**Product**
A motor-driven tabletop windmill that children build from a block robot kit and then program.

**Who it is for**
Children from 8 up. We sell online, so nobody in a shop helps them: it must work at the first try and survive rough hands.

**Goals**
- Goes together and comes apart by hand, 100 times. No joint needs more than a 50 N push.
- Rotor turns both ways at 60 to 120 rpm on fresh cells, even with one arm left off.
- Software reads direction and at least 360 steps a turn.
- Three hours' running on one set of cells.

**Limits**
- 20,000 kits a year.
- With the rotor turning: 210 mm wide, 195 mm deep, 270 mm high at most.
- 600 g at most, with cells.
- 9 V supply from household cells.

**Must fit**
- Our other kits: 10 mm grid, bars 9.8 mm square, 6.1 mm holes.
- Our plug-in devices: two motors and four sensors, on six-position modular plugs.

**Safety and abuse**
- A held rotor pushes with no more than 2 N at an arm's tip, and a minute's holding does no harm.
- One control stops the motor, whatever the software is doing.
- Cells can be reached only with a tool, and the cover's fasteners stay with the cover.
- A cell put in backwards does no harm.
- Stands on a 15 degree slope, facing any way.
- Can be picked up by the tower.
- A 750 mm fall may part joints but breaks no piece.
- Indoor use, dry.

## Design

**What a child does to it**

The windmill's own loads are small. I estimate the rotor at 40 g, so one missing arm leaves at most 10 g out of balance at 82 mm: 0.01 x 9.81 x 0.082 = 8 mN m. Hands load it harder. A thumb presses blocks onto the tower with about 35 N, someone lifts the whole model by the tower, and someone holds the rotor. These cases set the frame, the block joint and the drive.

**A low controller, with the tower in front**

The rotor sweeps 190 mm over its tip gears, so its axis must stand more than 95 mm above anything in front. A tower of pinned bars is the first option. The longest bar has 11 holes, and from the cross beam at 28 mm its top hole reaches 128 mm. The sweep would then pass the front leg's elbow by 0.6 mm, and the motor would sit on a seat 9.8 mm wide. Blocks at 20 mm pitch put the axis at 148 mm, clear the elbow by 20 mm and give the motor a broad face.

The controller and cells, about 265 g, lie between two rails behind the tower as ballast. The centre of mass comes out near 60 mm high and 51 mm inside the rear feet.

The tower's centre is 12.6 mm in front of the soles of the front rail feet. A 35 N push on its top gives 440 N mm. The weight resists with about 4.4 N x 46 mm = 200 N mm, so four feet would tip. A fifth foot, on an elbow 62 mm in front of the cross beam, stops that.

**Blocks that hold but still come apart**

Plain friction studs lose grip with wear, so each block has a sprung skirt that snaps over its neighbour's raised face, 14.4 mm square. Two beads 0.22 mm deep have an 18 degree lead-in and a 65 degree holding flank. Lifting by the tower loads a joint with about 2.6 N x 86 mm = 225 N mm from the controller, and some 250 with the frame. I design the joint for 400 N mm.

Bars join with slotted acetal pins, whose lips catch on a ledge in each hole. A slit of 8 mm would leave prongs 7.5 mm long, for 35 N in and 50 N out. With 8.6 mm they are 8.1 mm long and, by (7.5 / 8.1)³ = 0.8, a fifth softer: 28 N in and 40 N out. The hub's pins have no bore, so a wider slit makes them as soft. Holes with flats lock a pin and round ones let it turn. Square plugs carry pins into the blocks.

**Turning slowly without pinching**

A small can motor gives 2.6 mN m at stall and 5,650 rpm on the 8.5 V that reach it and its fuse. Two planetary stages of 4:1 would leave 353 rpm. One stage of 64:1 with a 12-tooth sun would need a ring of 756 teeth. Three stages of 4:1 give 5,650 / 64 = 88 rpm and, at 65% efficiency, 2.6 x 64 x 0.65 = 108 mN m. At a tip that is 0.108 / 0.082 = 1.3 N.

All three stages share one ring of 36 teeth, module 0.5. In the last stage each planet stud carries 0.108 / (3 x 0.006) = 6 N. On a 2 mm stud, 1.5 mm out, that is 9 N mm / 0.785 mm³ = 11 MPa, a sixth of acetal's yield of about 65 MPa. Planets are nylon, so that unlike plastics rub.

The output carrier turns in a greased bore of the motor shell. The axle plugs into it, passes through the top block and a whole block before it, and runs in an acetal bush at the front. It is hollow glass-filled nylon with four flats, and two small ribs in each keyed hole grip it.

A motor in the base would need a long upright shaft and a right-angle gear pair. Behind the tower's top it drives the axle directly.

**Arms that stay in line**

The four bent ABS beams snap onto a keyed acetal hub. Two long pins run through the upper and lower arms and carry four short links. The links' round ends lie 0.2 mm from the side arms, which bear on them when pushed out of line. The coloured beams swivel on pins in tight holes at the bends. Opposite arms carry equal gears and beams, so the rotor balances.

**Knowing where the rotor is**

A six-pole magnet on the motor's rear shaft passes two Hall latches. Three pole pairs x 4 edges x 64 = 768 steps a turn. A resettable 0.1 A fuse on the same board opens when the held motor draws 0.22 A.

**Nine volts in a flat box**

With at most 0.1 A for the motor and 0.25 A for electronics, a 9 V block of roughly 500 mAh lasts 1.4 hours and AAA cells of 1,000 mAh just under three. AA cells of 2,000 mAh last over five. C cells would add some 250 g and break the mass limit.

The brackets leave 90.2 mm between them. Two cells end to end need 101 mm, which does not fit across and would lengthen the case if laid along it, so six lie side by side: 6 x 14.6 = 87.6 mm in a case 92 mm long.

Each minus end has a coil spring of about 1.46 N/mm, which gives 3.5 N on the shortest cell and 5.4 N on the longest. At plus, a lip and a ledge pass only the nub, so a reversed cell stops about 0.6 mm short of its contact. A polarity diode backs this up.

The ribbed door has four tabs on one edge and two waisted M2 screws on the other. Nylon washers keep the screws in the door, and brass inserts take their threads.

The top button clears a flip-flop that shuts off both motor bridges without the processor.

**Moulds for 20,000 kits**

At this volume the structural plastic pieces are injection moulded: ABS for beams, blocks and shells, acetal for pins, carriers and all gears but the planets. Beams have waisted pockets, which keep walls even, and slides core their cross holes. The bent beam's short leg would need a slide at 53 degrees. I drill its three holes in a jig instead, and accept 240,000 drilled holes a year.

The window is die-cut polycarbonate film. Contacts are stamped from brass and nickel-plated.

**One flat cable**

A six-core cable with a modular plug at each end carries the motor's two leads, 3.3 V, ground and two encoder channels. It hangs free from the motor's rear face to the controller's front. Inside the controller, the leads plug in on top of the main board while the lid lies beside the tub.

**Who assembles what**

The factory closes the motor unit, whose shells latch, and the controller, which four screws hold shut. The child pins the frame round the controller, stacks the tower, clips on the motor, pushes in the axle, slides on the rotor and plugs in the cable. To change cells, turn the model over and undo two screws. The rear feet swivel aside if they are in the way.

**Check against the brief**

- Size: met, 190 x 184 x 243 mm with the rotor turning, against 210 x 195 x 270.
- Mass: met on an estimate of 450 g against 600; to be weighed.
- Speed: met for 60 to 120 rpm, both ways by the bridge: 88 rpm without load on fresh cells and about 80 against the 8 mN m of a missing arm. It falls to about 60 rpm as cells reach 1.1 V.
- One arm off: met, 8 mN m against 40 rated.
- Steps: met, 768 against 360, and two channels tell direction. Play in gears and axle adds error at the rotor.
- Supply: met, six AA cells give 9 V. Running time: over five hours estimated, but the 5 V regulator gives out near 1.1 V a cell, with charge left, and sound adds up to 0.15 A; three hours are to be tested at 0.5 A.
- Grid and ports: met but for the holes at the bends, with 9.8 mm bars, 6.1 mm holes at 10 mm, two live motor ports and four sensor ports. The bends' tight 6 mm holes take pins but no axle; the buyer is yet to be asked. Two dead front sockets take a plug too and must be closed. The left panel's openings are blanks.
- Held rotor: 1.3 N at the tip against 2 N, met. The minute's hold is to be tested, also at 1.1 V a cell: the motor then draws 0.16 A, which may not open the fuse, and must bear 1 W. Nearer the hub the push is greater, and half a block behind the rotor would leave 12 mm between arms and tower, where a finger fits and could be wedged. A whole block there makes the gap 22 mm.
- Stop control: met, as the button's flip-flop needs no software.
- Cell access and captive screws: met, by two screws that washers keep in the door. Reversed cell: met, by the 0.6 mm gap.
- Slope: it tips only at about 40 degrees on estimated masses; whether its ABS soles slide at 15 degrees is to be tested.
- Lifting by the tower: the block joint has margin, 400 N mm against some 250, or 0.6 g of jerk; the push-fit plugs at the cross beam must hold 250 / 7 = 36 N between them and are to be tested.
- Push forces: about 28 N for one pin and 35 N for a block, to be tested. Coming apart is harder: about 40 N for a pin and for the motor unit. Clips 1.5 mm thick would hold that unit up to 80 N; at 1.2 mm they let go at 80 x (1.2 / 1.5)³ = 41 N. Two pins at once would take 2 x 28 = 56 N in and 2 x 40 = 80 N out, which misses the target. So each bracket has one pin to the controller, which its flats keep from turning. Long beams and the tower's base, whose pins are 40 mm or more apart, go on and off one end at a time. A lip slips into its hole after 0.3 mm, a tilt of at most 0.3 / 40 or 0.4 degrees, and 0.1 mm of play in a hole 8.4 mm deep allows 0.7 degrees at the other pin. This too is to be tested. Lifting by the tower pries on half a bar's width and pulls the cross beam's two pins with at most 250 / 4.9 = 51 N; they hold 2 x 40 = 80 N.
- 100 builds, the 750 mm fall and a first build by children from 8: to be tested. Indoor, dry use needs no seals.
- Volume: moulding suits 20,000 kits, with the drilling as its weak spot. Whether the jig keeps up isn't shown; its cycle time must be worked out.

design.py (build123d, millimetres) builds the pieces and their assembly, and ends with product, the parts list, where each made piece names the folder of its shop programs. Its other words: bodies: what moves as one, the first standing still; joins: how the copies of a body hold; joints: a tree, each at 0 in the pose drawn; holds_by: the pair that keeps a setting, or hand, or load; flexible: thin and springy; stops: copies that meet at the end of a range; couples: gears, screws, belts and cables; cables: drawn only; order: each copy with the way it comes from, and how far; show: about six seconds of the product at work; planet: wheels on a carrier; yearly: how many are made in a year; spec: the ratings, loads, sizes and flows of such a product; turn: leaves its place by turning; drives: what moves each axis; tools: tool points with their payload. Part 1 of 3:

FILE: design.py
"""Windmill from a block robot kit: cube tower, pinned beam frame, geared motor, controller and a rotor of four bent beams."""
import functools
import math

from build123d import *


SUB, ADD, CUT_TO = Mode.SUBTRACT, Mode.ADD, Mode.INTERSECT
ON_BASE = (Align.CENTER, Align.CENTER, Align.MIN)
SIGNS = (1, -1)
DRAFT = 1.0

# Beams
PITCH = 10
BEAM = 9.8
BEAM_EDGE, BEAM_END_R = 0.5, 4.5
HOLE_D, HOLE_FLATS = 6.1, 5.3  # a round hole lets a pin turn, one with flats locks it
HOLE_DRAFT = 0.65  # a round hole is narrowest in its middle
FRICTION_HOLE_D = 6  # at the bend: its waist squeezes the pin's prongs, so that the balanced ornament stays as it is set
COUNTERBORE_D = 7
CATCH = 4.2  # from a hole's middle to the ledge that a pin's lip snaps over
POCKET_L, POCKET_W, POCKET_DEPTH = 3.4, 7, 3
LINK_WINDOW_W, LINK_WINDOW_Y = 1.3, 2
LONG_LEG, SHORT_LEG = 60, 30
BEND = math.degrees(math.atan2(4, 3))

# Pins and axle
PIN_D, PIN_FLATS, PIN_BORE = 6, 5.2, 3.4
COLLAR_D, COLLAR_HALF = 6.8, 0.75
LIP_D, LIP_FLATS, LIP_W, LIP_RAMP = 6.7, 6, 4, 0.3  # the prongs bend 0.4, a strain of 2%: about 28 N in and 40 N out
PIN_END_GAP, PIN_TIP_CHAMFER = 0.05, 0.15
SLIT_W, SLIT_L = 1.5, (8.6, 8)  # the long pin's outer prongs spring at their root too, before its middle slit, and need less length
HUB_SLIT_W = 1.9  # the hub's pins have no bore: a wider slit makes their prongs as soft
MIDDLE_SLIT, SWELL_D, SWELL_W, SWELL_Z = (1.2, 10.8), 6.12, 4.2, 7.3  # the long pin rubs in its middle beam by a swell on two sprung webs: 10 N
GRIP, RIB_W, RIB_LAND, RIB_RAMP = 0.05, 1.2, 1, 0.5  # a push fit bears on two small ribs, which spring it oval: their interference, width, land and ramps
LEAD_IN = 0.3
AXLE_L, AXLE_BORE = 70, 2.8

# Kit gears
KIT_MODULE = 1.25
BEVEL_T, BEVEL_HUB, BEVEL_HUB_D, BEVEL_BACK, BEVEL_TIP_DEPTH, BEVEL_CORE = 4.9, 0.8, 9.2, 1, 2.2, 3
BEVEL_SLOT_L, BEVEL_SLOT_W, BEVEL_SLOT_R = 3.3, 1.1, 5

# Foot pad and elbow
PAD_L, PAD_W, PAD_T, PEG_H, PEG_RIBS = 28, 9, 3.1, 6.5, 1.6
ELBOW_ARM, ELBOW_D, ELBOW_FLATS, ELBOW_WINDOW = 14.9, 8.8, 8, (1.2, 5.4)
KNUCKLE_D, KNUCKLE_FLATS = 9.8, 9

# Cubes
CUBE = 2 * PITCH
BOSS, BOSS_H, BOSS_R, BOSS_EDGE = 14.4, 1.6, 0.8, 0.3  # the raised face that a neighbour's skirt snaps over
BOSS_HEAD, GROOVE, BEAD, BEAD_L = 0.65, 0.26, 0.22, 11  # two beads and their grooves
BEAD_LEAD, BEAD_HOLD = 18, 65  # degrees of the flank that a thumb pushes on (35 N), and of the one that holds (400 N mm or more)
BEAD_PRELOAD = 0.025  # the holding flanks meet so much before the skirt seats, so that the joint has no play
CORE_CHAMFER = 0.8
SKIRT_WALL, SKIRT_L, SKIRT_ROOT, SKIRT_W, SKIRT_R = 0.9, BOSS_H, 2.6, 12.6, 0.6  # its walls are free from their root above the joint to their tip below it
CUBE_ROOM, CUBE_TOP_WALL, SQUARE_HOLE = 14.3, 2.8, 10
CUBE_BORE = 7  # lets the axle through the top cube
FLANGE_D, FLANGE_T, BUSH_FLANGE_T = 14, 1, 1.8
PLUG_L, PLUG_PLAY, PLUG_GRIP = BEAM / 2 + CATCH - FLANGE_T, 0.04, 0.1
BUSH_BORE = 6.25

# Modular (RJ11 / RJ12, six-position) sockets and plugs
JACK_STEPS = ((9.9, 6.9), (6.3, 8.5), (4.1, 10.2))  # width, and depth under the mouth's top edge
JACK_DEPTH, JACK_LEDGE, JACK_PITCH, JACK_PORTS = 11.3, 1.5, 11.5, 4
JACK_LEG_D, JACK_LEG_L, JACK_LEG_HOLE, JACK_LEG_PITCH, JACK_ROW_PITCH = 0.5, 3.2, 0.9, 1.02, 2.54
RJ_PLUG_W, RJ_PLUG_H, RJ_PLUG_OUT = 9.65, 6.6, 0.5
CORD_D = 1.9

# Motor unit
MOTOR_W, MOTOR_L, MOTOR_SEAM, MOTOR_WALL, MOTOR_EDGE = 29.8, 70, 44, 1.5, 0.8
MOTOR_BEVEL = (2.5, 0.6)  # along the long edges of top and underside: width, depth
CLIP_W, CLIP_T, CLIP_L, CLIP_POCKET = 7.4, (1.2, 0.87), 6.3, (10, 6.2, 12.4)  # two sprung clips hold it on a cube: thickness at root and tip; their pocket's width and its limits in y
MOTOR_TONGUE_W, MOTOR_TONGUE_L = 23, 2
CORE_DRAFT = 0.6
SHELL_POCKET_W = 5.6
BAR_Y, FRONT_BAR_END, REAR_BAR_START = 6, 19.1, 50.9  # the bars that hold the cross holes
LATCH_Y, LATCH_W, LATCH_Z, LATCH_BARB, LATCH_MARGIN = 8, 5.3, (37, 42.5), 0.4, 0.15
LIP_WALL, LIP_L = 1.1, 2.5
RIBBING = (4, 2.1, 0.9, 0.4)  # grooves on each flank: count, pitch, width, depth
OUTPUT_D, OUTPUT_PLAY, OUTPUT_NOSE = 9, 0.25, 1.8  # a greased journal in the shell, at 90 rpm
MODULE, SUN_TEETH, PLANET_TEETH, PRESSURE_ANGLE, BACKLASH = 0.5, 12, 12, 25, 0.08
RING_TEETH = SUN_TEETH + 2 * PLANET_TEETH
STAGE_RATIO = 1 + RING_TEETH // SUN_TEETH
STAGES, PLANETS = 3, 3
ORBIT = MODULE * (SUN_TEETH + PLANET_TEETH) / 2
CARRIER_D, CARRIER_T, PLANET_T, END_FLOAT = 16, 1.2, 2.7, 0.15
PLANET_WELL_D, PLANET_WELL = 4, 0.5  # a recess keeps the gate's stub below the planet's thrust face
TOOTH_LEAD, TOOTH_POINT = 0.3, 0.35  # the teeth that slide into mesh end in a point: its length, and how much thinner and lower it is
PINION_FLOAT, PINION_FLOOR = 0.3, 0.7  # between the pinion and the mount; the floor of its bore, on which the shaft bottoms
STAGE_PITCH = CARRIER_T + PLANET_T + 2 * END_FLOAT
STUD_D, RUNNING_PLAY, SEAT_PLAY = 2, 0.2, 0.2
SHAFT_GRIP = 0.03  # of pinion and magnet, on the shaft's knurls: a strain of 2%
OUTPUT_Z = FRONT_BAR_END + 0.2
RING_D, RING_FLANGE_T = 22, 1.6
MOUNT_Z, MOUNT_T, CRADLE_L = OUTPUT_Z + STAGES * STAGE_PITCH, 1.2, 7
CAN_D, CAN_FLATS, CAN_L, CAN_BOSS_D, SHAFT_D, TERMINAL_X = 15.5, 12, 18.6, 5, 1.5, 7.1  # size 030
CAN_Z = MOUNT_Z + MOUNT_T
PINION_L = PLANET_T + END_FLOAT - PINION_FLOAT
PINION_Z = MOUNT_Z - PINION_FLOAT - PINION_L
MAGNET_D, MAGNET_T, MAGNET_Z = 9, 1.5, CAN_Z + CAN_L + 0.9
MOTOR_JACK, MOTOR_JACK_H, MOTOR_JACK_TOP, MOTOR_JACK_ROW = 11.7, 12, 5.1, 1.5
ENCODER_L, ENCODER_W, ENCODER_T, ENCODER_POST_X = 23.4, 11.4, 1.6, 10.2
ENCODER_Z = MOTOR_L - MOTOR_JACK_H - ENCODER_T  # 2.3 behind the magnet, which the socket's legs miss by 0.7
TERMINAL_HOLE = 1.2

# Controller
CASE_X, CASE_Y, CASE_TOP, CASE_SEAM, CASE_FLOOR, WALL = 44.9, 46, 58, 31, 13, 1.5  # the shells part at the sockets' floor
CAP_X, LID_X, SOLE_X, PANEL_Y, PANEL_Z = 44.4, 28, 36, 38, (23, 53)
CASE_PLAN = ((CAP_X, 0), (CAP_X, 40), (41, 43.5), (27, CASE_Y), (0, CASE_Y))
CASE_EDGE, GAP = 1, 0.1
PANEL_CREASE, PANEL_CHAMFER = (32, 57.6), 0.5  # where the panel's shoulder begins to fall; the bevel on its ends
PIN_COLUMN_Y, PIN_ROWS, PIN_TUBE_D = 30, (28, 38, 48), 8.6
TONGUE_X, TONGUE_OUT, TONGUE_Z = (41, 42.5), 1.5, (28, 45)  # the panel's ends run in grooves of both shells
PORT_TOP, BANK_W, BANK_DEPTH, COMB_W = 42, 48, 13.2, 1.6
WINDOW, WINDOW_R, WINDOW_T, WINDOW_Y, LED_HOLE_D = 40, 2, 0.5, -8, 12
BUTTON_L, BUTTON_W, BUTTON_CORNER, BUTTON_Y, BUTTON_TRAVEL = 11, 10, 2, 22, 0.25
BUTTON_FLOAT = 0.4  # between its brim and the lid, so that no tolerance holds the switch down
SWITCH_W, SWITCH_BODY_H, SWITCH_H, PLUNGER_D = 6, 3.4, 4.3, 3.4
MAIN_Z, MAIN_T = 45.4, 1.6
MAIN_X, MAIN_Y, MAIN_WING = 29, (-43.5, 35), (42.5, 25)
KEY_Z, KEY_T, KEY_X, KEY_Y, KEY_SCREW_X = 49.5, 1, 15.5, (-13, 35), 11
CELL_HEADER, KEY_HEADER, SPEAKER_HEADER = (-21.7, -6), (23, 11), (23, 18)  # on top of the main board, in reach while the lid is off
KEY_LEAD_X, LEAD_PITCH = -11, 1.5
CASE_SCREWS = [(x * 22.5, y * 28.5) for x in SIGNS for y in SIGNS]
SCREW_D, SCREW_PILOT, SCREW_CLEAR, SCREW_HEAD_D, SCREW_HEAD_H, SCREW_WELL, SCREW_BOSS_D = 2.2, 1.75, 2.5, 4.2, 1.83, 4.8, 4.8
BANK_PEG_D, BANK_PEG_X, BANK_PEG_BACK = 2.4, 22.5, 6
SPEAKER_D, SPEAKER_T, SPEAKER_Z = 20, 4, 41.3
CELL_D, CELL_L, CELL_NUB, CELL_PITCH, CELLS = 14.3, 50.3, 1.2, 14.6, 6  # IEC R6 (AA): the bay takes 14.5 across, and 49.2 to 50.5 long
BAY_X, BAY_Y, BAY_ROOF, BAY_LIP = 28.4, 44, 29.7, 1.1
POLE_WINDOW, NUB_ROOM = 8, 3.1  # at plus a lip beside the contact and a ledge above it pass only the nub: a reversed cell stops 0.6 short
POLE_MARK, POLE_MARK_X = (4, 0.8, 0.3), 17  # length, width and depth of the strokes of plus and minus
DOOR_X, DOOR_T, DOOR_R, DOOR_PLAY = 33.3, 2, 4, 0.15
DOOR_Z = CASE_FLOOR + DOOR_T
CELL_Z = DOOR_Z + CELL_D / 2
CELL_YS = [(i - (CELLS - 1) / 2) * CELL_PITCH for i in range(CELLS)]
PLUS_SIDES = [1 if i % 2 else -1 for i in range(CELLS)]
DOOR_RIB_W, DOOR_RIB_H, DOOR_RIB_X = 1.2, 3.2, (-23.5, 26)
DOOR_TAB_W, DOOR_TAB_T, DOOR_TAB_L, DOOR_TAB_YS = 8, 1.7, 1.5, (-35, -12, 12, 35)
DOOR_SCREWS = [(-32.6, s * 32) for s in SIGNS]
DOOR_CUP_D, DOOR_CUP_H, DOOR_WELL = 6.2, 3.3, 1.7
DOOR_SCREW_D, DOOR_SCREW_L, DOOR_THREAD_L, DOOR_WAIST, DOOR_HEAD = 2, 8, 3, 1.5, (3.5, 1.3)  # M2, waisted: a washer keeps it in the door
KEEPER_D, KEEPER_BORE, KEEPER_T, KEEPER_ROOM = 4, 1.6, 0.5, 0.7
INSERT_D, INSERT_L, INSERT_TOP = 3, 4, 23.2  # set from inside, so that the screw draws it against a shoulder
STRIP, CONTACT_H, CONTACT_MARGIN, CONTACT_FOOT = 0.3, 14.3, 2.1, DOOR_Z + 0.3
PIP_D, PIP_H = 2.5, 0.9  # a pip takes a cell's nub, or centres the spring
SPRING_D, SPRING_WIRE, SPRING_COILS, SPRING_FREE = 5.5, 0.5, 3.5, 8.5  # 3.5 N on the shortest cell and 5.4 N on the longest
PLUS_X = BAY_X - STRIP - PIP_H
SPRING_L = PLUS_X + BAY_X - STRIP - CELL_L
TAG_W, TAG_L, TAG_HOLE, CONTACT_SLOT = 4.2, 9, 1, 0.6
TAG_EYE = CONTACT_H + TAG_L - 1.3
BARB_W, BARB_L, BARB_R, BARB_ANGLE, BARB_SLOT = 1.4, 3.8, 1.2, 8, 0.5  # lanced from the tag, it catches on the bay's roof
BARB_FLAT = math.radians(BARB_ANGLE) * (BARB_R + STRIP / 2) + BARB_L
BARB_ROOT = CASE_SEAM - CONTACT_FOOT + BARB_FLAT + GAP

# Where things stand
FOOT_Z = PAD_T + BEAM / 2
RAIL_Z, CROSS_Z = FOOT_Z + PITCH, FOOT_Z + 2 * PITCH
RAIL_X, RAIL_Y, FOOT_YS, CASE_AT = 5 * PITCH, 4 * PITCH, (-PITCH, 8 * PITCH), 6 * PITCH
FACE_GAP = (PITCH - BEAM) / 2
TOWER_Y = -(PITCH / 2 + FACE_GAP + FLANGE_T + PITCH + CUBE / 2)
TOWER_FRONT = TOWER_Y - CUBE / 2 - PITCH
LEG_JOINT = TOWER_FRONT - FLANGE_T - FACE_GAP
LEG_Y = LEG_JOINT - ELBOW_ARM - FACE_GAP
TOWER_CUBES = 6
AXIS_Z = CROSS_Z + TOWER_CUBES * CUBE
ROTOR_FACE = TOWER_Y - 1.5 * CUBE  # a whole cube keeps the arms 22 from the tower, so that no finger is wedged there
ROTOR_Y = ROTOR_FACE - BUSH_FLANGE_T - 0.2 - BEAM / 2
MOTOR_Y = TOWER_Y + CUBE / 2 - SKIRT_L
AXLE_END = ROTOR_Y - 1.5 * PITCH + AXLE_L - MOTOR_Y  # how far the axle reaches into the motor unit
ROTOR_TURN = 1


def block(x0, x1, y0, y1, z0, z1, mode=ADD):
    """A box between its faces."""
    with Locations(((x0 + x1) / 2, (y0 + y1) / 2, (z0 + z1) / 2)):
        return Box(abs(x1 - x0), abs(y1 - y0), abs(z1 - z0), mode=mode)


def post(d, z0, z1, at=(0, 0), draft=0, mode=ADD):
    """A round post or hole, d across at z0, that narrows toward z1 by its draft."""
    tip = d / 2 - abs(z1 - z0) * math.tan(math.radians(draft))
    with Locations(Plane((*at, z0), x_dir=(1, 0, 0), z_dir=(0, 0, z1 - z0))):
        if draft:
            return Cone(d / 2, tip, abs(z1 - z0), align=ON_BASE, mode=mode)
        return Cylinder(d / 2, abs(z1 - z0), align=ON_BASE, mode=mode)


def keyed(d=HOLE_D, flats=HOLE_FLATS):
    """The kit's section: a circle with four flats."""
    return Face(Wire.make_circle(d / 2)) & Face.make_rect(flats, flats)


def rounded(length, width, radius):
    """A rectangle with round corners."""
    face = Face.make_rect(length, width)
    return face.fillet_2d(radius, face.vertices())


def prism(face, z0, z1, plane=Plane.XY, taper=0, mode=ADD):
    """A face on that plane, extruded from z0 to z1 along its normal."""
    return extrude(plane.offset(z0) * face, abs(z1 - z0), dir=plane.z_dir * math.copysign(1, z1 - z0), taper=taper, mode=mode)


def frustum(length, width, radius, z0, z1, at=(0, 0), draft=DRAFT, plane=Plane.XY, mode=ADD):
    """A drafted block or pocket with round corners, at full size at z0."""
    less = abs(z1 - z0) * math.tan(math.radians(draft))
    ends = ((z0, 0), (z1, less))
    faces = [rounded(length - 2 * e, width - 2 * e, radius) if radius else Face.make_rect(length - 2 * e, width - 2 * e) for _, e in ends]
    return loft([plane * Pos(*at, z) * face for (z, _), face in zip(ends, faces)], ruled=True, mode=mode)


def turned(profile, mode=ADD):
    """A profile of (radius, z) revolved about z."""
    return revolve(Face(Wire.make_polygon([(r, 0, z) for r, z in profile])), Axis.Z, mode=mode)


# ---------------------------------------------------------------- beams

@functools.cache
def pin_hole(flats, d=HOLE_D, draft=HOLE_DRAFT):
    """The cutter for one hole through a beam, along z, with a counterbore at each end."""
    with BuildPart() as hole:
        if flats:
            prism(keyed(), -CATCH, CATCH)
        for s in SIGNS:
            if not flats:
                post(d, s * CATCH, 0, draft=draft)
            post(COUNTERBORE_D, s * CATCH, s * PITCH / 2)
    return hole.part


@functools.cache
def end_hole():
    """The cutter for the hole in a beam's end, along x from the last cross hole; a pin's lip snaps into the first pocket."""
    with BuildPart() as hole:
        prism(keyed(), -PITCH / 2, CATCH, Plane.YZ)
        prism(Face(Wire.make_circle(COUNTERBORE_D / 2)), CATCH, PITCH / 2, Plane.YZ)
    return hole.part


@functools.cache
def pocket(through=False):
    """The cutter for the waisted pockets between two holes; a catch slot joins those next to a beam's end."""
    floor = BEAM / 2 - POCKET_DEPTH
    with BuildPart() as cutter:
        frustum(POCKET_L, POCKET_W, 0, PITCH / 2, floor)
        for s in SIGNS:
            post(2 * CATCH - 0.05, floor, PITCH / 2, (s * PITCH / 2, 0), DRAFT, SUB)
        if through:
            frustum(PITCH - 2 * CATCH + 0.04, POCKET_W - 0.12, 0, floor, 0, draft=DRAFT * 0.6)
        mirror(about=Plane.XY)
    return cutter.part


def cells(count):
    """Where a straight beam's holes lie, and whether each has flats."""
    return [((i - (count - 1) / 2) * PITCH, count <= 3 or i in (0, count - 1)) for i in range(count)]


def beam(count):
    """A straight beam along x: pockets face z, the flat sides face y."""
    places = cells(count)
    with BuildPart() as part:
        with BuildSketch(Plane.XZ):
            RectangleRounded((count - 1) * PITCH + BEAM, BEAM, BEAM_END_R)
        extrude(amount=BEAM / 2, both=True)
        fillet([e for f in part.faces().filter_by(Axis.Y) for e in f.edges()], BEAM_EDGE)
        for turn in (0, 90):
            add([Pos(x, 0) * Rot(X=turn) * pin_hole(flats) for x, flats in places], mode=SUB)
        add([Rot(Z=turn) * Pos(places[-1][0], 0) * end_hole() for turn in (0, 180)], mode=SUB)
        if count > 2:
            add([Pos(x + PITCH / 2, 0) * pocket(i in (0, count - 2)) for i, (x, _) in enumerate(places[:-1])], mode=SUB)
        else:
            for y in SIGNS:
                for z in SIGNS:
                    frustum(PITCH - 2 * CATCH + 0.2, LINK_WINDOW_W, 0, z * PITCH / 2, 0, (0, y * LINK_WINDOW_Y), mode=SUB)
    return part.part


def make_link():
    return beam(2)


def make_short_beam():
    return beam(3)


def make_long_beam():
    return beam(11)


KNEE = Pos(LONG_LEG, 0) * Rot(Z=BEND)  # the short leg runs along this frame's x
LONG_CELLS = [(x, x == PITCH) for x in range(PITCH, LONG_LEG, PITCH)]
SHORT_CELLS = [(x, x == SHORT_LEG) for x in range(PITCH, SHORT_LEG + 1, PITCH)]


def bent_outline():
    half, corner = BEAM / 2, BEAM / 2 * math.tan(math.radians(BEND / 2))
    heel = PITCH - half
    on_short_leg = lambda x, y: (KNEE * Pos(x, y)).position
    with BuildSketch() as outline:
        with BuildLine():
            Polyline((heel + BEAM_END_R, -half), (LONG_LEG + corner, -half), on_short_leg(SHORT_LEG, -half))
            ThreePointArc(on_short_leg(SHORT_LEG, -half), on_short_leg(SHORT_LEG + half, 0), on_short_leg(SHORT_LEG, half))
            Polyline(on_short_leg(SHORT_LEG, half), (LONG_LEG - corner, half), (heel + BEAM_END_R, half))
            RadiusArc((heel + BEAM_END_R, half), (heel, half - BEAM_END_R), -BEAM_END_R)
            Line((heel, half - BEAM_END_R), (heel, BEAM_END_R - half))
            RadiusArc((heel, BEAM_END_R - half), (heel + BEAM_END_R, -half), -BEAM_END_R)
        make_face()
    return outline.sketch


def tip_hole():
    """The cutter for the keyed hole at the tip, whose flats have draft too."""
    waist = 2 * CATCH * math.tan(math.radians(DRAFT * 0.7))
    with BuildPart() as hole:
        loft([Pos(0, 0, z) * keyed(HOLE_D + more, HOLE_FLATS + more) for z, more in ((-CATCH, waist / 2), (0, -waist / 2), (CATCH, waist / 2))], ruled=True)
        for s in SIGNS:
            post(COUNTERBORE_D, s * CATCH, s * PITCH / 2)
    return hole.part


def bent_moulding():
    """The bent beam as it leaves the mould. It lies in the xy plane; the origin is the rotor's axis."""
    with BuildPart() as part:
        extrude(bent_outline(), BEAM / 2, both=True)
        fillet([e for f in part.faces().filter_by(Axis.Z) for e in f.edges()], BEAM_EDGE / 2)
        add([Pos(x, 0) * pin_hole(flats) for x, flats in LONG_CELLS], mode=SUB)
        add([Pos(x, 0) * Rot(X=90) * pin_hole(flats) for x, flats in LONG_CELLS], mode=SUB)
        add([KNEE * Pos(x, 0) * (tip_hole() if flats else pin_hole(False)) for x, flats in SHORT_CELLS] + [KNEE * pin_hole(False, FRICTION_HOLE_D)], mode=SUB)
        add(Pos(PITCH, 0) * Rot(Z=180) * end_hole(), mode=SUB)
        add([Pos(x + PITCH / 2, 0) * pocket(first) for x, first in LONG_CELLS], mode=SUB)
        add([KNEE * Pos(x - PITCH / 2, 0) * pocket() for x, _ in SHORT_CELLS], mode=SUB)
    return part.part


def make_bent_beam():
    with BuildPart() as part:
        add(bent_moulding())
        # this shop's slides draw only square to the mould, so the short leg's three cross holes are drilled, all round, and deburred
        add([KNEE * Pos(x, 0) * Rot(X=90) * pin_hole(False, draft=0) for x, _ in SHORT_CELLS], mode=SUB)
    return part.part


# ---------------------------------------------------------------- pins, axle, hub

def lips():
    """Two lips that stand out in y, from the ledge of a hole at z = 0 to the pin's tip, with a ramp each way."""
    tip = PITCH / 2 - CATCH - PIN_END_GAP
    flank = [(PIN_FLATS / 2, 0), (LIP_FLATS / 2, LIP_RAMP), (PIN_FLATS / 2 - 0.05, tip)]
    with BuildPart() as part:
        turned([(0, 0), (PIN_D / 2, 0), (LIP_D / 2, LIP_RAMP), (PIN_D / 2 - 0.05, tip), (0, tip)])
        prism(Face(Wire.make_polygon(flank + [(-y, z) for y, z in reversed(flank)])), -LIP_W / 2, LIP_W / 2, Plane.YZ, mode=CUT_TO)
    return part.part


def swell():
    """A low barrel about z = 0 on the pin's four corners."""
    land, foot = RIB_LAND / 2, RIB_LAND / 2 + 2 * RIB_RAMP
    with BuildPart() as part:
        turned([(0, -foot), (PIN_D / 2 - 0.05, -foot), (SWELL_D / 2, -land), (SWELL_D / 2, land), (PIN_D / 2 - 0.05, foot), (0, foot)])
        Box(SWELL_W, PIN_FLATS, PITCH, mode=CUT_TO)
    return part.part


@functools.cache
def pin_end(beams=1, slit=SLIT_W):
    """Half a collar and a shank through so many beams, along z; the slit runs along x."""
    tip, ledge = beams * PITCH - PIN_END_GAP, PITCH / 2 + CATCH
    with BuildPart() as end:
        prism(keyed(PIN_D, PIN_FLATS), 0, tip)
        chamfer(end.faces().sort_by(Axis.Z)[-1].edges(), PIN_TIP_CHAMFER)
        add(Pos(0, 0, (beams - 1) * PITCH + ledge) * lips())
        if beams > 1:
            add(Pos(0, 0, SWELL_Z) * swell())
        post(COLLAR_D, 0, COLLAR_HALF)
        with BuildSketch(Plane.YZ):
            with Locations((0, tip)):
                SlotOverall(2 * SLIT_L[beams - 1], slit, rotation=90)
            if beams > 1:
                with Locations((0, sum(MIDDLE_SLIT) / 2)):
                    SlotOverall(MIDDLE_SLIT[1] - MIDDLE_SLIT[0], SLIT_W, rotation=90)
        extrude(amount=PIN_D, both=True, mode=SUB)
    return end.part


def pin_bore(top):
    """Narrowest under the collar, where the two core pins meet."""
    waist = PIN_BORE / 2 - 0.1
    return turned([(0, -PITCH), (waist + PITCH / 100, -PITCH), (waist, 0), (waist + top / 100, top), (0, top)], SUB)


def snap_pin(beams):
    with BuildPart() as part:
        add([pin_end(beams), Rot(X=180) * pin_end()])
        pin_bore(beams * PITCH)
    return part.part


def make_pin():
    return snap_pin(1)


def make_long_pin():
    return snap_pin(2)


def stub(length):
    """A plain keyed shank along z with a lead-in at its tip."""
    with BuildPart() as part:
        prism(keyed(PIN_D, PIN_FLATS), 0, length)
        chamfer(part.faces().sort_by(Axis.Z)[-1].edges(), LEAD_IN)
    return part.part


def make_gear_pin():
    with BuildPart() as part:
        add([stub(PITCH / 2), Rot(X=180) * pin_end()])
        post(COLLAR_D, 0, COLLAR_HALF)
        block(-PIN_D, PIN_D, -0.5, 0.5, PITCH / 2 - 1.5, PITCH, SUB)
        pin_bore(PITCH / 2)
    return part.part


def make_axle():
    with BuildPart() as part:
        add([stub(AXLE_L / 2), Rot(X=180) * stub(AXLE_L / 2)])
        for s in SIGNS:
            post(AXLE_BORE + 0.2, s * AXLE_L / 2, 0, draft=0.25, mode=SUB)
    return part.part


def make_hub():
    """A keyed block with a snap pin for each arm."""
    with BuildPart() as part:
        for s in SIGNS:
            frustum(BEAM, BEAM, 1, 0, s * BEAM / 2)
        for turn in range(0, 360, 90):
            way = Rot(Z=turn) * Rot(Y=90)
            add(way * Pos(0, 0, PITCH / 2) * pin_end(slit=HUB_SLIT_W))
            prism(Face(Wire.make_circle(COLLAR_D / 2)), CATCH, PITCH / 2, Plane(way))
        grip_hole(-BEAM / 2, BEAM / 2, 0)
    return part.part


def keyed_loft(sections, mode=ADD, at=(0, 0)):
    """A keyed peg or hole through (z, how much larger than an axle)."""
    return loft([Pos(*at, z) * keyed(PIN_D + more, PIN_FLATS + more) for z, more in sections], ruled=True, mode=mode)


def grip_ribs(z, foot, crest, at=(0, 0), turn=0):
    """Two ribs about z that rise from the flats that face y, foot apart, until they are crest apart."""
    root = foot / 2 + (foot - crest) / 2
    land, end = RIB_LAND / 2, RIB_LAND / 2 + 2 * RIB_RAMP
    rib = Face(Wire.make_polygon([(root, z - end), (crest / 2, z - land), (crest / 2, z + land), (root, z + end)]))
    for half in (0, 180):
        prism(rib, -RIB_W / 2, RIB_W / 2, Plane(Pos(*at) * Rot(Z=turn + half) * Plane.YZ.location))


@functools.cache
def corner_ribs():
    land, end = RIB_LAND / 2, RIB_LAND / 2 + 2 * RIB_RAMP
    crest, root = (PIN_D - GRIP) / 2, HOLE_D - (PIN_D - GRIP) / 2
    with BuildPart() as part:
        turned([(root, -end), (crest, -land), (crest, land), (root, end)])
        Box(RIB_W, PITCH, PITCH, rotation=(0, 0, 45), mode=CUT_TO)
    return part.part


def axle_ribs(z):
    """Two ribs about z, in opposite corners of a keyed hole."""
    add(Pos(0, 0, z) * corner_ribs())


def grip_hole(z0, z1, ribs):
    """A keyed hole with a lead-in at each end. Its flats carry the torque; two ribs grip the axle, and slide on it under a thumb."""
    free = HOLE_D - PIN_D
    keyed_loft([(z0, free + LEAD_IN), (z0 + LEAD_IN, free), (z1 - LEAD_IN, free), (z1, free + LEAD_IN)], SUB)
    axle_ribs(ribs)


# ---------------------------------------------------------------- kit gears

def tip_radius(teeth):
    return KIT_MODULE * (teeth + 1.3) / 2


def bevel_teeth(teeth, face_z, gap_floor):
    """A toothed cone from z = 0 up to its face."""
    tip = tip_radius(teeth)
    face, root = tip - 2.4, tip - 3.4
    with BuildPart() as part:
        turned([(0, 0), (tip, 0), (tip, face_z - BEVEL_TIP_DEPTH), (face, face_z), (0, face_z)])
        sections = []
        for z, inner, land in ((gap_floor, root + 1.5, 0.9), (face_z, root, 0.6)):
            floor, mouth = inner * math.pi / teeth * 0.55, (tip + 0.2) * math.pi / teeth - land / 2 + 0.1
            sections.append(Face(Wire.make_polygon([(inner, -floor, z), (tip + 0.2, -mouth, z), (tip + 0.2, mouth, z), (inner, floor, z)])))
        gap = loft(sections, ruled=True, mode=Mode.PRIVATE)
        with PolarLocations(0, teeth, start_angle=180 / teeth):
            add(gap, mode=SUB)
    return part.part


def bevel_gear(teeth):
    with BuildPart() as part:
        add(Pos(0, 0, BEVEL_HUB) * bevel_teeth(teeth, BEVEL_T - BEVEL_HUB, BEVEL_BACK))
        post(BEVEL_HUB_D, 0, BEVEL_HUB)
        post(COUNTERBORE_D, 0, BEAM / 2 - CATCH, mode=SUB)
        grip_hole(BEAM / 2 - CATCH, BEVEL_T, BEVEL_CORE)
        if teeth > 12:
            turned([(BEVEL_HUB_D / 2, BEVEL_HUB), (9.4, BEVEL_HUB), (8.6, BEVEL_CORE), (BEVEL_HUB_D / 2 + 0.1, BEVEL_CORE)], SUB)  # cored from behind
            with PolarLocations(BEVEL_SLOT_R, 4):
                Box(BEVEL_SLOT_W, BEVEL_SLOT_L, BEVEL_T, align=ON_BASE, mode=SUB)
    return part.part


def make_large_gear():
    return bevel_gear(20)


def make_small_gear():
    return bevel_gear(12)


def make_hub_gear():
    with BuildPart() as part:
        add(bevel_teeth(12, BEAM / 2, 0))
        mirror(about=Plane.XY)
        grip_hole(-BEAM / 2, BEAM / 2, 0)
    return part.part


# ---------------------------------------------------------------- foot pad and elbow

def make_foot_pad():
    with BuildPart() as part:
        sole = [(0, PAD_L - 4, PAD_W - 2), (PAD_T * 0.6, PAD_L, PAD_W), (PAD_T, PAD_L + 0.1, PAD_W + 0.1)]
        loft([Pos(0, 0, z) * rounded(length, width, width * 0.45) for z, length, width in sole], ruled=True)
        frustum(PITCH, PAD_W + 2, 0, PAD_T + 0.1, PAD_T - 0.8, mode=SUB)
        for s in SIGNS:
            keyed_loft([(PAD_T, 0.05), (PAD_T + 2 * PEG_RIBS, 0), (PAD_T + PEG_H, -LEAD_IN)], at=(s * PITCH, 0))
            grip_ribs(PAD_T + PEG_RIBS, PIN_FLATS, HOLE_FLATS + GRIP, (s * PITCH, 0))
        for s in SIGNS:
            post(PIN_BORE, PAD_T + PEG_H, PAD_T / 2, (s * PITCH, 0), DRAFT, SUB)
    return part.part


def make_elbow():
    """A knuckle about z with a socket along x and one along y."""
    less = BEAM * math.tan(math.radians(DRAFT))
    with BuildPart() as part:
        loft([Pos(0, 0, s * BEAM / 2) * keyed(KNUCKLE_D - abs(s) * less, KNUCKLE_FLATS - abs(s) * less) for s in (-1, 0, 1)], ruled=True)
        arms = (Plane.YZ, Plane((0, 0, 0), x_dir=(-1, 0, 0), z_dir=(0, 1, 0)))
        ledge = ELBOW_ARM - BEAM / 2 - CATCH
        for arm in arms:
            prism(keyed(ELBOW_D, ELBOW_FLATS), 1.5, ELBOW_ARM, arm)
        for arm in arms:
            prism(keyed(), ledge - 1, ELBOW_ARM, arm, mode=SUB)
            prism(Face(Wire.make_circle(COUNTERBORE_D / 2)), ELBOW_ARM - (BEAM / 2 - CATCH), ELBOW_ARM, arm, mode=SUB)
            for s in SIGNS:
                add(Rot(Z=0 if arm is arms[0] else 90) * frustum(*ELBOW_WINDOW, 0, s * BEAM / 2, 0, (ledge - ELBOW_WINDOW[0] / 2, 0), HOLE_DRAFT, mode=Mode.PRIVATE), mode=SUB)
        add(pin_hole(False), mode=SUB)
    return part.part


# ---------------------------------------------------------------- cubes

def holding_flank(depth, lift=0):
    """The point (y, z) that lies so deep on the slope under the head of a raised face."""
    return BOSS / 2 - depth, lift - BOSS_HEAD - depth / math.tan(math.radians(BEAD_HOLD))


@functools.cache
def boss(height, grooved):
    """A raised face whose top lies at z = 0, with a groove under its head on the two sides that face y."""
    neck, under = holding_flank(GROOVE)
    groove = [holding_flank(0), (neck, under), (neck, -BOSS_H), (BOSS / 2, -BOSS_H)]
    with BuildPart() as part:
        prism(rounded(BOSS, height, BOSS_R), 0, -BOSS_H)
        fillet(part.faces().sort_by(Axis.Z)[-1].edges(), BOSS_EDGE)
        for s in SIGNS if grooved else ():
            prism(Face(Wire.make_polygon([(s * (y - (BOSS - height) / 2), z) for y, z in groove])), -BEAD_L / 2 - 0.3, BEAD_L / 2 + 0.3, Plane.YZ, mode=SUB)
    return part.part


def raised_face(plane, height=BOSS, grooved=True):
    add(plane * boss(height, grooved))


def sprung_wall(root, inner, outer, tip, bead=0):
    """The section (y, z) of a wall that stands on the +y side of a raised face whose top lies at z = 0.
    inner and outer: its faces at the root; tip: its thickness there; bead: how far its bead reaches into the groove."""
    mouth = BOSS / 2 + 0.02
    crest, under = holding_flank(bead, BEAD_PRELOAD)
    ramp = (mouth - crest) / math.tan(math.radians(BEAD_LEAD)) - SKIRT_L
    ridge = [holding_flank(0, BEAD_PRELOAD), (crest, under), (crest, ramp)] if bead else [holding_flank(0, BEAD_PRELOAD)]
    return [(inner, root), (BOSS / 2, 0), *ridge, (mouth, -SKIRT_L), (BOSS / 2 + tip, -SKIRT_L), (outer, root)]


@functools.cache
def skirt(root=SKIRT_ROOT):
    """Four walls that snap over a raised face whose top lies at z = 0; those that face y carry the beads."""
    sizes = (root, CUBE_ROOM / 2, CUBE / 2 - BOSS_H, SKIRT_WALL)
    with BuildSketch() as elevation:
        Polygon((-CUBE / 2, root), (-SKIRT_W / 2, root), (0.1 - SKIRT_W / 2, -SKIRT_L), (SKIRT_W / 2 - 0.1, -SKIRT_L), (SKIRT_W / 2, root), (CUBE / 2, root), (0, CUBE), align=None)
        fillet(elevation.vertices().filter_by(lambda v: abs(v.X) == SKIRT_W / 2), SKIRT_R)
    with BuildPart() as wall:
        prism(Face(Wire.make_polygon(sprung_wall(*sizes))), 0.2 - CUBE_ROOM / 2, CUBE_ROOM / 2 - 0.2, Plane.YZ)
        prism(elevation.face(), 0, -CUBE, Plane.XZ, mode=CUT_TO)
    with BuildPart() as part:
        add([Rot(Z=turn) * wall.part for turn in range(0, 360, 90)])
        for turn in (0, 180):
            prism(Face(Wire.make_polygon(sprung_wall(*sizes, BEAD))), -BEAD_L / 2, BEAD_L / 2, Plane.YZ.rotated((0, 0, turn)))
    return part.part


def cube(height=CUBE, bored=False):
    """A hollow block about the origin: raised faces all round and on top, the skirt underneath."""
    half, top = CUBE / 2 - BOSS_H, height / 2
    with BuildPart() as part:
        block(-half, half, -half, half, SKIRT_ROOT - top, top - BOSS_H)
        chamfer(part.edges().filter_by(Axis.Z) + part.faces().sort_by(Axis.Z)[-1].edges(), CORE_CHAMFER)
        raised_face(Plane.XY.offset(top))
        for turn in range(0, 360, 90):
            raised_face(Plane.YZ.rotated((0, 0, turn)).offset(CUBE / 2), BOSS - CUBE + height)
        frustum(CUBE_ROOM, CUBE_ROOM, BOSS_R / 2, SKIRT_ROOT - top, top - CUBE_TOP_WALL, mode=SUB)
        add(Pos(0, 0, -top) * skirt())
        prism(Face.make_rect(SQUARE_HOLE, SQUARE_HOLE), 0, top, mode=SUB)
        if bored:
            Cylinder(CUBE_BORE / 2, CUBE, rotation=(90, 0, 0), mode=SUB)
    return part.part


def make_cube():
    return cube()


def make_top_cube():
    return cube(bored=True)


def make_half_cube():
    return cube(PITCH)


def make_roof():
    """A gable with a raised face on each slope; z = 0 is the top of the cube below."""
    half = CUBE / 2 - BOSS_H
    with BuildPart() as part:
        prism(Face(Wire.make_polygon([(-half, BOSS_H), (half, BOSS_H), (0, BOSS_H + half)])), -half, half, Plane.XZ)
        for s in SIGNS:
            for y in SIGNS:
                block(s * (half - 1), s * half, y * (BOSS / 2 - 0.2), y * half, BOSS_H, half, SUB)
            raised_face(Plane((s * half / 2, 0, BOSS_H + half / 2), x_dir=(0, 1, 0), z_dir=(s, 0, 1)).offset(BOSS_H), grooved=False)
        room = CUBE_ROOM / 2
        loft([Pos(0, 0, z) * Face.make_rect(2 * w, CUBE_ROOM - (z - BOSS_H) / 10) for z, w in ((BOSS_H, room), (room + 1, 0.6))], ruled=True, mode=SUB)
        add(skirt(BOSS_H))
    return part.part


def square_plug(flange):
    """A round flange above z = 0 and a square plug below it, with a rib on each side that grips in a cube's square hole."""
    post(FLANGE_D, 0, flange)
    sections = [(0, PLUG_PLAY), (CUBE_TOP_WALL, PLUG_PLAY), (PLUG_L, 0.8)]
    loft([Pos(0, 0, -z) * rounded(SQUARE_HOLE - less, SQUARE_HOLE - less, 1) for z, less in sections], ruled=True)
    for turn in (0, 90):
        grip_ribs(-CUBE_TOP_WALL / 2, SQUARE_HOLE - PLUG_PLAY, SQUARE_HOLE + PLUG_GRIP, turn=turn)


def make_adapter():
    """Takes a pin into a cube."""
    with BuildPart() as part:
        square_plug(FLANGE_T)
        post(COUNTERBORE_D, FLANGE_T - BEAM / 2 + CATCH, FLANGE_T, mode=SUB)
        loft([Pos(0, 0, z) * keyed(HOLE_D + more, HOLE_FLATS + more) for z, more in ((-PLUG_L, 0.14), (-2, 0), (FLANGE_T, 0))], ruled=True, mode=SUB)
    return part.part


def make_bush():
    """The axle's front bearing."""
    with BuildPart() as part:
        square_plug(BUSH_FLANGE_T)
        post(BUSH_BORE, -PLUG_L, BUSH_FLANGE_T, mode=SUB)
        chamfer(part.edges().filter_by(GeomType.CIRCLE).filter_by(lambda e: abs(e.radius - BUSH_BORE / 2) < 0.01), LEAD_IN)
    return part.part


# ---------------------------------------------------------------- modular sockets and plug

def jack_mouth(steps=JACK_STEPS):
    """The stepped mouth of a modular socket, its top edge on the x axis and its latch notch below."""
    side, top = [], 0
    for width, depth in steps:
        side += [(width / 2, -top), (width / 2, -depth)]
        top = depth
    return Face(Wire.make_polygon(side + [(-x, y) for x, y in reversed(side)]))


def jack_room(plane):
    """Cuts a socket in behind that plane, with the ledge that the plug's latch catches on."""
    prism(jack_mouth(), 0, -JACK_LEDGE, plane, mode=SUB)
    prism(jack_mouth((JACK_STEPS[0], (JACK_STEPS[1][0], JACK_STEPS[2][1]))), -JACK_LEDGE, -JACK_DEPTH, plane, mode=SUB)


PORT_XS = [(i - (JACK_PORTS - 1) / 2) * JACK_PITCH for i in range(JACK_PORTS)]
COMB_XS = [(i - JACK_PORTS / 2) * JACK_PITCH for i in range(JACK_PORTS + 1)]


def jack_legs(middle, first_row):
    """Where the six staggered legs of a socket pass through its board, along x."""
    return [(middle + (k - 2.5) * JACK_LEG_PITCH, first_row + k % 2 * JACK_ROW_PITCH) for k in range(6)]


def socket_bank(comb):
    """Four sockets that hang latch down under the main board. Their mouths face -y at y = 0; heights are the controller's."""
    face = WALL + 0.2 if comb else 0
    with BuildPart() as part:
        block(-BANK_W / 2, BANK_W / 2, face, BANK_DEPTH, CASE_SEAM, MAIN_Z)
        if comb:
            block(COMB_XS[0] - COMB_W / 2, COMB_XS[-1] + COMB_W / 2, 0.3, face, CASE_SEAM, PORT_TOP)
            for x in COMB_XS:
                block(x - COMB_W / 2, x + COMB_W / 2, 0.3, face, PORT_TOP, MAIN_Z)
        for x in PORT_XS:
            jack_room(Plane((x, 0.3 * comb, PORT_TOP), x_dir=(1, 0, 0), z_dir=(0, -1, 0)))
        for s in SIGNS:
            post(BANK_PEG_D - GAP, MAIN_Z, MAIN_Z + MAIN_T + 0.5, (s * BANK_PEG_X, BANK_PEG_BACK))
    return part.part


def make_motor_sockets():
    return socket_bank(True)


def make_sensor_sockets():
    return socket_bank(False)


def make_motor_jack():
    """A top-entry socket; z = 0 is its foot on the encoder board."""
    with BuildPart() as part:
        Box(MOTOR_JACK, MOTOR_JACK, MOTOR_JACK_H, align=ON_BASE)
        jack_room(Plane.XY.offset(MOTOR_JACK_H).shift_origin((0, MOTOR_JACK_TOP, MOTOR_JACK_H)))
        for x, y in jack_legs(0, MOTOR_JACK_ROW):
            post(JACK_LEG_D, 0, -JACK_LEG_L, (x, -y))
    return part.part


def make_plug():
    """z = 0 is the socket's mouth and y = 0 the mouth's top edge; the cable leaves toward +z."""
    nose, belly = -JACK_DEPTH + GAP, -RJ_PLUG_H - 0.15
    catch = -JACK_STEPS[1][1] - 0.6
    with BuildPart() as part:
        block(-RJ_PLUG_W / 2, RJ_PLUG_W / 2, belly, belly + RJ_PLUG_H, nose, RJ_PLUG_OUT)
        chamfer(part.faces().sort_by(Axis.Z)[0].edges(), LEAD_IN)
        ledge = -JACK_LEDGE - GAP
        latch = [(belly, nose + 0.5), (belly - 0.7, nose + 0.5), (catch, ledge), (catch + 0.7, ledge), (belly, nose + 3.3)]
        prism(Face(Wire.make_polygon(latch)), -3, 3, Plane.YZ)
        lever = [(catch, ledge), (catch - 0.9, 3.5), (catch - 0.2, 3.5), (catch + 0.7, ledge)]
        prism(Face(Wire.make_polygon(lever)), -1.6, 1.6, Plane.YZ)
    return part.part


# ---------------------------------------------------------------- motor unit

def involute(teeth, inner, outer, thicker):
    """A toothed outline between two radii, with a tooth on +x that is so much thicker than half the pitch."""
    pitch_r, alpha = MODULE * teeth / 2, math.radians(PRESSURE_ANGLE)
    base = pitch_r * math.cos(alpha)
    inv = lambda a: math.tan(a) - a
    half = lambda r: math.pi / teeth / 2 + thicker / pitch_r / 2 + inv(alpha) - inv(math.acos(min(1, base / r)))
    spot = lambda r, a: Vector(r * math.cos(a), r * math.sin(a))
    start = max(inner, base)
    edges = []
    for k in range(teeth):
        mid, following = 2 * math.pi * k / teeth, 2 * math.pi * (k + 1) / teeth
        rise, fall = ([spot(r, mid + s * half(r)) for r in (start, (start + outer) / 2, outer)[::-s]] for s in (-1, 1))
        edges += [Edge.make_three_point_arc(*rise), Edge.make_line(rise[-1], fall[0]), Edge.make_three_point_arc(*fall)]
        root = [spot(inner, mid + half(start)), spot(inner, following - half(start))]
        if inner < start:
            root = [fall[-1], *root, spot(start, following - half(start))]
        edges += [Edge.make_line(a, b) for a, b in zip(root, root[1:])]
    return Face(Wire(edges))


def spur(teeth, z0, z1):
    """A gear from z0 up to z1, whose teeth are pointed at z0."""
    root, tip = MODULE * (teeth / 2 - 1.15), MODULE * (teeth / 2 + 0.9)
    full, point = (involute(teeth, root, tip - less, -BACKLASH / 2 - less) for less in (0, TOOTH_POINT))
    loft([Pos(0, 0, z0) * point, Pos(0, 0, z0 + TOOTH_LEAD) * full], ruled=True)
    prism(full, z0 + TOOTH_LEAD, z1)


def shaft_bore(mouth, floor):
    """The seat for the motor's shaft, with a lead-in."""
    r, way = (SHAFT_D - SHAFT_GRIP) / 2, math.copysign(0.2, floor - mouth)
    turned([(0, mouth), (r + 0.2, mouth), (r, mouth + way), (r, floor), (0, floor)], SUB)


def shell_room(z):
    """The front shell's inside width at z."""
    return MOTOR_W - 2 * MOTOR_WALL - 2 * (MOTOR_SEAM - z) * math.tan(math.radians(CORE_DRAFT))


@functools.cache
def shell_cross_holes(z, floor=0):
    """The cutter on the +x side for two pairs of pin holes about z, with a pocket between each pair; the front ones end at x = floor."""
    half = MOTOR_W / 2
    with BuildPart() as cutter:
        for s in SIGNS:
            frustum(SHELL_POCKET_W, POCKET_L, 0, half, 0, (s * PITCH, z), CORE_DRAFT, Plane.YZ)
        holes = [(Plane.YZ * Pos(s * PITCH, z + t * PITCH / 2), floor if t < 0 else 0) for s in SIGNS for t in SIGNS]
        add([at * Pos(0, 0, half / 2) * Cone(CATCH + 0.1, CATCH - 0.06, half, mode=Mode.PRIVATE) for at, _ in holes], mode=SUB)
        for at, end in holes:
            add(at * turned([(0, end), (HOLE_D / 2, end), (HOLE_D / 2 + 0.14, half - 0.7), (COUNTERBORE_D / 2, half - 0.7), (COUNTERBORE_D / 2, half), (0, half)], Mode.PRIVATE))
    return cutter.part


def front_cross_holes():
    """Those at the front stop short of the clips."""
    return shell_cross_holes(PITCH, CLIP_W / 2 + 1)


def shell_outline():
    """The motor unit's section, bevelled along the edges of its top and underside."""
    half, (width, depth) = MOTOR_W / 2, MOTOR_BEVEL
    side = [(half - width, -half), (half, depth - half), (half, half - depth), (half - width, half)]
    face = Face(Wire.make_polygon(side + [(-x, -y) for x, y in side]))
    return face.fillet_2d(MOTOR_EDGE / 2, [v for v in face.vertices() if abs(v.X) > half - GAP])


def seam_tongue(more=0):
    """Where the front shell laps further over the rear one, on top and underneath."""
    root, tip = MOTOR_TONGUE_W / 2 + MOTOR_TONGUE_L + more, MOTOR_TONGUE_W / 2 + more
    return Face(Wire.make_polygon([(-root, MOTOR_SEAM), (root, MOTOR_SEAM), (tip, MOTOR_SEAM + MOTOR_TONGUE_L + more), (-tip, MOTOR_SEAM + MOTOR_TONGUE_L + more)]))


@functools.cache
def front_shell_room():
    catch = BEAM / 2 + CATCH
    with BuildPart() as room:
        frustum(shell_room(MOTOR_SEAM), shell_room(MOTOR_SEAM), 1, MOTOR_SEAM, FRONT_BAR_END, draft=CORE_DRAFT)
        frustum(shell_room(FRONT_BAR_END) - 0.2, 2 * BAR_Y, 1, FRONT_BAR_END, catch, draft=CORE_DRAFT)
        for x in SIGNS:
            for y in SIGNS:
                frustum(7, 1.7, 0.6, catch, 3, (x * 9, y * 4.95), CORE_DRAFT)
        post(OUTPUT_D + OUTPUT_PLAY, catch, SKIRT_L, draft=CORE_DRAFT)
    return room.part


def make_motor_front():
    half = MOTOR_W / 2
    width, inner, outer = CLIP_POCKET
    with BuildPart() as part:
        prism(rounded(MOTOR_W, MOTOR_W, MOTOR_EDGE / 2), 0, MOTOR_SEAM)
        chamfer(part.faces().sort_by(Axis.Z)[0].edges(), MOTOR_EDGE / 4)
        for s in SIGNS:
            prism(seam_tongue(), s * (half - MOTOR_WALL), s * half, Plane.XZ)
            prism(Face(Wire.make_polygon([(s * (half - 1.5), 0), (s * half, 0), (s * half, 1.5)])), -half, half, Plane.YZ, mode=SUB)
        prism(shell_outline(), 0, MOTOR_L, mode=CUT_TO)
        frustum(BOSS + 0.5, BOSS + 1.2, 0, 0, SKIRT_L + GAP, (0, CUBE), mode=SUB)  # clears the raised face of the cube below
        add(front_shell_room(), mode=SUB)
        # a sunk socket locates it on the tower's raised face, and two clips snap into that face's grooves: 10 N on, 40 N off
        frustum(BOSS + 0.06, BOSS + 0.06, BOSS_R - 0.2, 0, SKIRT_L, mode=SUB)
        for s in SIGNS:
            frustum(width, outer - inner, 0.5, 0, CLIP_L, (0, s * (inner + outer) / 2), CORE_DRAFT, mode=SUB)
            post(COUNTERBORE_D, 0, BEAM / 2 - CATCH, (s * PITCH, 0), mode=SUB)
            post(HOLE_D + 0.15, 0, BEAM / 2 + CATCH, (s * PITCH, 0), CORE_DRAFT, SUB)
            block(-half, half, s * (LATCH_Y - LATCH_W / 2), s * (LATCH_Y + LATCH_W / 2), *LATCH_Z, SUB)
        clip = sprung_wall(CLIP_L - SKIRT_L, BOSS / 2 - 0.06, BOSS / 2 - 0.06 + CLIP_T[0], CLIP_T[1], BEAD)
        for turn in (0, 180):
            add(Rot(Z=turn) * loft([Plane.YZ * Face(Wire.make_polygon([(y, z + SKIRT_L, s * (CLIP_W / 2 + z * 0.01)) for y, z in clip])) for s in SIGNS], ruled=True, mode=Mode.PRIVATE))
        add([Rot(Z=turn) * front_cross_holes() for turn in (0, 180)], mode=SUB)
    return part.part


LIP_OUTSIDE = MOTOR_W - 2 * MOTOR_WALL - 2 * GAP
LIP_INSIDE = LIP_OUTSIDE - 2 * LIP_WALL

@functools.cache
def rear_shell_room():
    """With two ribs left standing that press the encoder board onto its posts."""
    with BuildPart() as room:
        frustum(LIP_INSIDE, LIP_INSIDE, 1, LATCH_Z[0], REAR_BAR_START, draft=CORE_DRAFT)
        frustum(LIP_INSIDE - 0.35, 2 * BAR_Y + 0.2, 0.5, REAR_BAR_START, MOTOR_L - MOTOR_WALL, draft=CORE_DRAFT)
        for s in SIGNS:
            frustum(6, 1.5, 0, MOTOR_L, ENCODER_Z + ENCODER_T, (s * LIP_INSIDE / 2, 0), CORE_DRAFT, mode=SUB)
    return room.part


def make_motor_rear():
    half, arm = MOTOR_W / 2, LIP_OUTSIDE / 2
    count, pitch, width, depth = RIBBING
    with BuildPart() as part:
        prism(shell_outline(), MOTOR_SEAM, MOTOR_L)
        chamfer(part.faces().sort_by(Axis.Z)[-1].edges(), MOTOR_EDGE / 4)
        for s in SIGNS:
            prism(seam_tongue(GAP / 2), s * arm, s * half, Plane.XZ, mode=SUB)
        prism(rounded(LIP_OUTSIDE, LIP_OUTSIDE, 1.2), MOTOR_SEAM - LIP_L, MOTOR_SEAM)
        barb = arm + GAP + LATCH_BARB
        hook = [(arm - 2, LATCH_Z[0] + 0.2), (arm - 0.1, LATCH_Z[0] + 0.2), (barb, LATCH_Z[0] + 2.5), (barb, LATCH_Z[1] - LATCH_MARGIN), (arm - 2, LATCH_Z[1] - LATCH_MARGIN)]
        for x in SIGNS:
            for y in SIGNS:
                prism(Face(Wire.make_polygon([(x * u, z) for u, z in hook])), y * (LATCH_Y - LATCH_W / 2 + GAP), y * (LATCH_Y + LATCH_W / 2 - GAP), Plane.XZ)
            for k in range(count):
                y = (k - (count - 1) / 2) * pitch
                block(x * (half - depth), x * half, y - width / 2, y + width / 2, MOTOR_SEAM, MOTOR_L - 4, SUB)
        add(rear_shell_room(), mode=SUB)
        prism(Face.make_rect(MOTOR_JACK + 2 * SEAT_PLAY, MOTOR_JACK + 2 * SEAT_PLAY), MOTOR_L - MOTOR_WALL, MOTOR_L, mode=SUB)
        add([Rot(Z=turn) * shell_cross_holes(MOTOR_L - PITCH) for turn in (0, 180)], mode=SUB)
    return part.part


RING_PARTING = OUTPUT_Z + STAGE_PITCH + CARRIER_T / 2  # beside a carrier's plate, where no planet runs


@functools.cache
def ring_bore():
    """The cutter for the ring's teeth, which are pointed where the planets go in."""
    tip, root = MODULE * (RING_TEETH / 2 - 0.85), MODULE * (RING_TEETH / 2 + 1.1)
    full, mouth = (Rot(Z=180 / RING_TEETH) * involute(RING_TEETH, tip + more, root, BACKLASH / 2 + more) for more in (0, TOOTH_POINT))
    with BuildPart() as cutter:
        prism(full, FRONT_BAR_END, MOUNT_Z - TOOTH_LEAD)
        loft([Pos(0, 0, MOUNT_Z - TOOTH_LEAD) * full, Pos(0, 0, MOUNT_Z) * mouth], ruled=True)
    return cutter.part


def make_ring_gear():
    """One ring for all three stages; its square flange keys it to the shell."""
    with BuildPart() as part:
        for z in (FRONT_BAR_END, MOUNT_Z):
            post(RING_D, RING_PARTING, z, draft=DRAFT)
        side = shell_room(RING_PARTING) - SEAT_PLAY
        prism(rounded(side, side, 4), RING_PARTING, RING_PARTING + RING_FLANGE_T)
        add(ring_bore(), mode=SUB)
    return part.part


def make_planet():
    with BuildPart() as part:
        spur(PLANET_TEETH, 0, PLANET_T)
        post(STUD_D + RUNNING_PLAY, 0, PLANET_T, mode=SUB)
        post(PLANET_WELL_D, PLANET_T, PLANET_T - PLANET_WELL, draft=DRAFT, mode=SUB)
    return part.part


def sun(z0, z1):
    """A sun gear with a pilot under it that runs in the carrier of its planets."""
    spur(SUN_TEETH, z0, z1)
    pilot, tip = SHAFT_D / 2, z0 - CARRIER_T + END_FLOAT
    turned([(0, z0), (pilot, z0), (pilot, tip + 0.2), (pilot - 0.2, tip), (0, tip)])


def make_pinion():
    with BuildPart() as part:
        sun(0, PINION_L)
        shaft_bore(PINION_L, PINION_FLOOR)
    return part.part


def carrier_plate(pilot_depth):
    """The plate from z = 0 up, with a stud for each planet and a hole for the pilot of the sun that drives them."""
    post(CARRIER_D, 0, CARRIER_T)
    stud, tip = STUD_D / 2, CARRIER_T + END_FLOAT + PLANET_T
    pin = turned([(0, 0), (stud, 0), (stud, tip - 0.2), (stud - 0.2, tip), (0, tip)], Mode.PRIVATE)
    with PolarLocations(ORBIT, PLANETS):
        add(pin)
    post(SHAFT_D + RUNNING_PLAY, CARRIER_T, CARRIER_T - pilot_depth, mode=SUB)


def make_carrier():
    """Carries one stage's planets and the next stage's sun."""
    with BuildPart() as part:
        sun(-PLANET_T - END_FLOAT, 0)
        carrier_plate(PLANET_T + END_FLOAT)
    return part.part


def make_output_carrier():
    """The last carrier, with the socket for the axle."""
    nose, journal = OUTPUT_NOSE - OUTPUT_Z, BEAM / 2 + CATCH - OUTPUT_Z
    floor = AXLE_END - OUTPUT_Z
    with BuildPart() as part:
        post(OUTPUT_D - 2 * journal * math.tan(math.radians(CORE_DRAFT)), 0, nose, draft=CORE_DRAFT)
        carrier_plate(CARRIER_T)
        free = HOLE_D - PIN_D
        keyed_loft([(nose, free + 2 * LEAD_IN), (nose + 1, free), (floor, free)], SUB)
        axle_ribs(nose + 3)
        post(4.4, floor, -WALL, draft=DRAFT, mode=SUB)
    return part.part


def can_outline(more=0):
    return Face(Wire.make_circle(CAN_D / 2 + more)) & Face.make_rect(2 * CAN_D, CAN_FLATS + 2 * more)


def make_motor_mount():
    """Shuts the gearbox, cradles the motor by its flats and carries the encoder board on two posts."""
    with BuildPart() as part:
        side = shell_room(MOUNT_Z) - SEAT_PLAY
        prism(rounded(side, side, 1.5), MOUNT_Z, CAN_Z)
        loft([Pos(0, 0, z) * can_outline(more) for z, more in ((CAN_Z, 1.4), (CAN_Z + CRADLE_L, 1.25))])
        for s in SIGNS:
            frustum(3.2, 4, 0, CAN_Z, ENCODER_Z, (s * (ENCODER_POST_X - 0.2), 0), CORE_DRAFT)
        loft([Pos(0, 0, z) * can_outline(more) for z, more in ((CAN_Z, 0.06), (CAN_Z + CRADLE_L, 0.18))], mode=SUB)
        post(CAN_BOSS_D + GAP, MOUNT_Z, CAN_Z, mode=SUB)
    return part.part


def make_motor_can():
    """z = 0 is the can's front face."""
    with BuildPart() as part:
        prism(can_outline(), 0, CAN_L)
        post(CAN_BOSS_D, -1, CAN_L + 0.6)
        for s in SIGNS:
            block(s * (TERMINAL_X - 0.15), s * (TERMINAL_X + 0.15), -0.5, 0.5, CAN_L, ENCODER_Z + ENCODER_T + 0.8 - CAN_Z)
        post(10.4, 1, CAN_L - 1.5, mode=SUB)
        post(SHAFT_D + 0.04, -1, CAN_L + 0.6, mode=SUB)
    return part.part


def make_armature():
    with BuildPart() as part:
        post(SHAFT_D, PINION_Z + PINION_FLOOR - CAN_Z, MAGNET_Z + MAGNET_T - CAN_Z)
        post(9.8, 2.5, 13)
        post(3.5, 1.1, CAN_L - 1.6)
    return part.part


def make_magnet():
    """Pressed on until it is flush with the shaft's end."""
    with BuildPart() as part:
        post(MAGNET_D, 0, MAGNET_T)
        shaft_bore(0, MAGNET_T)
    return part.part
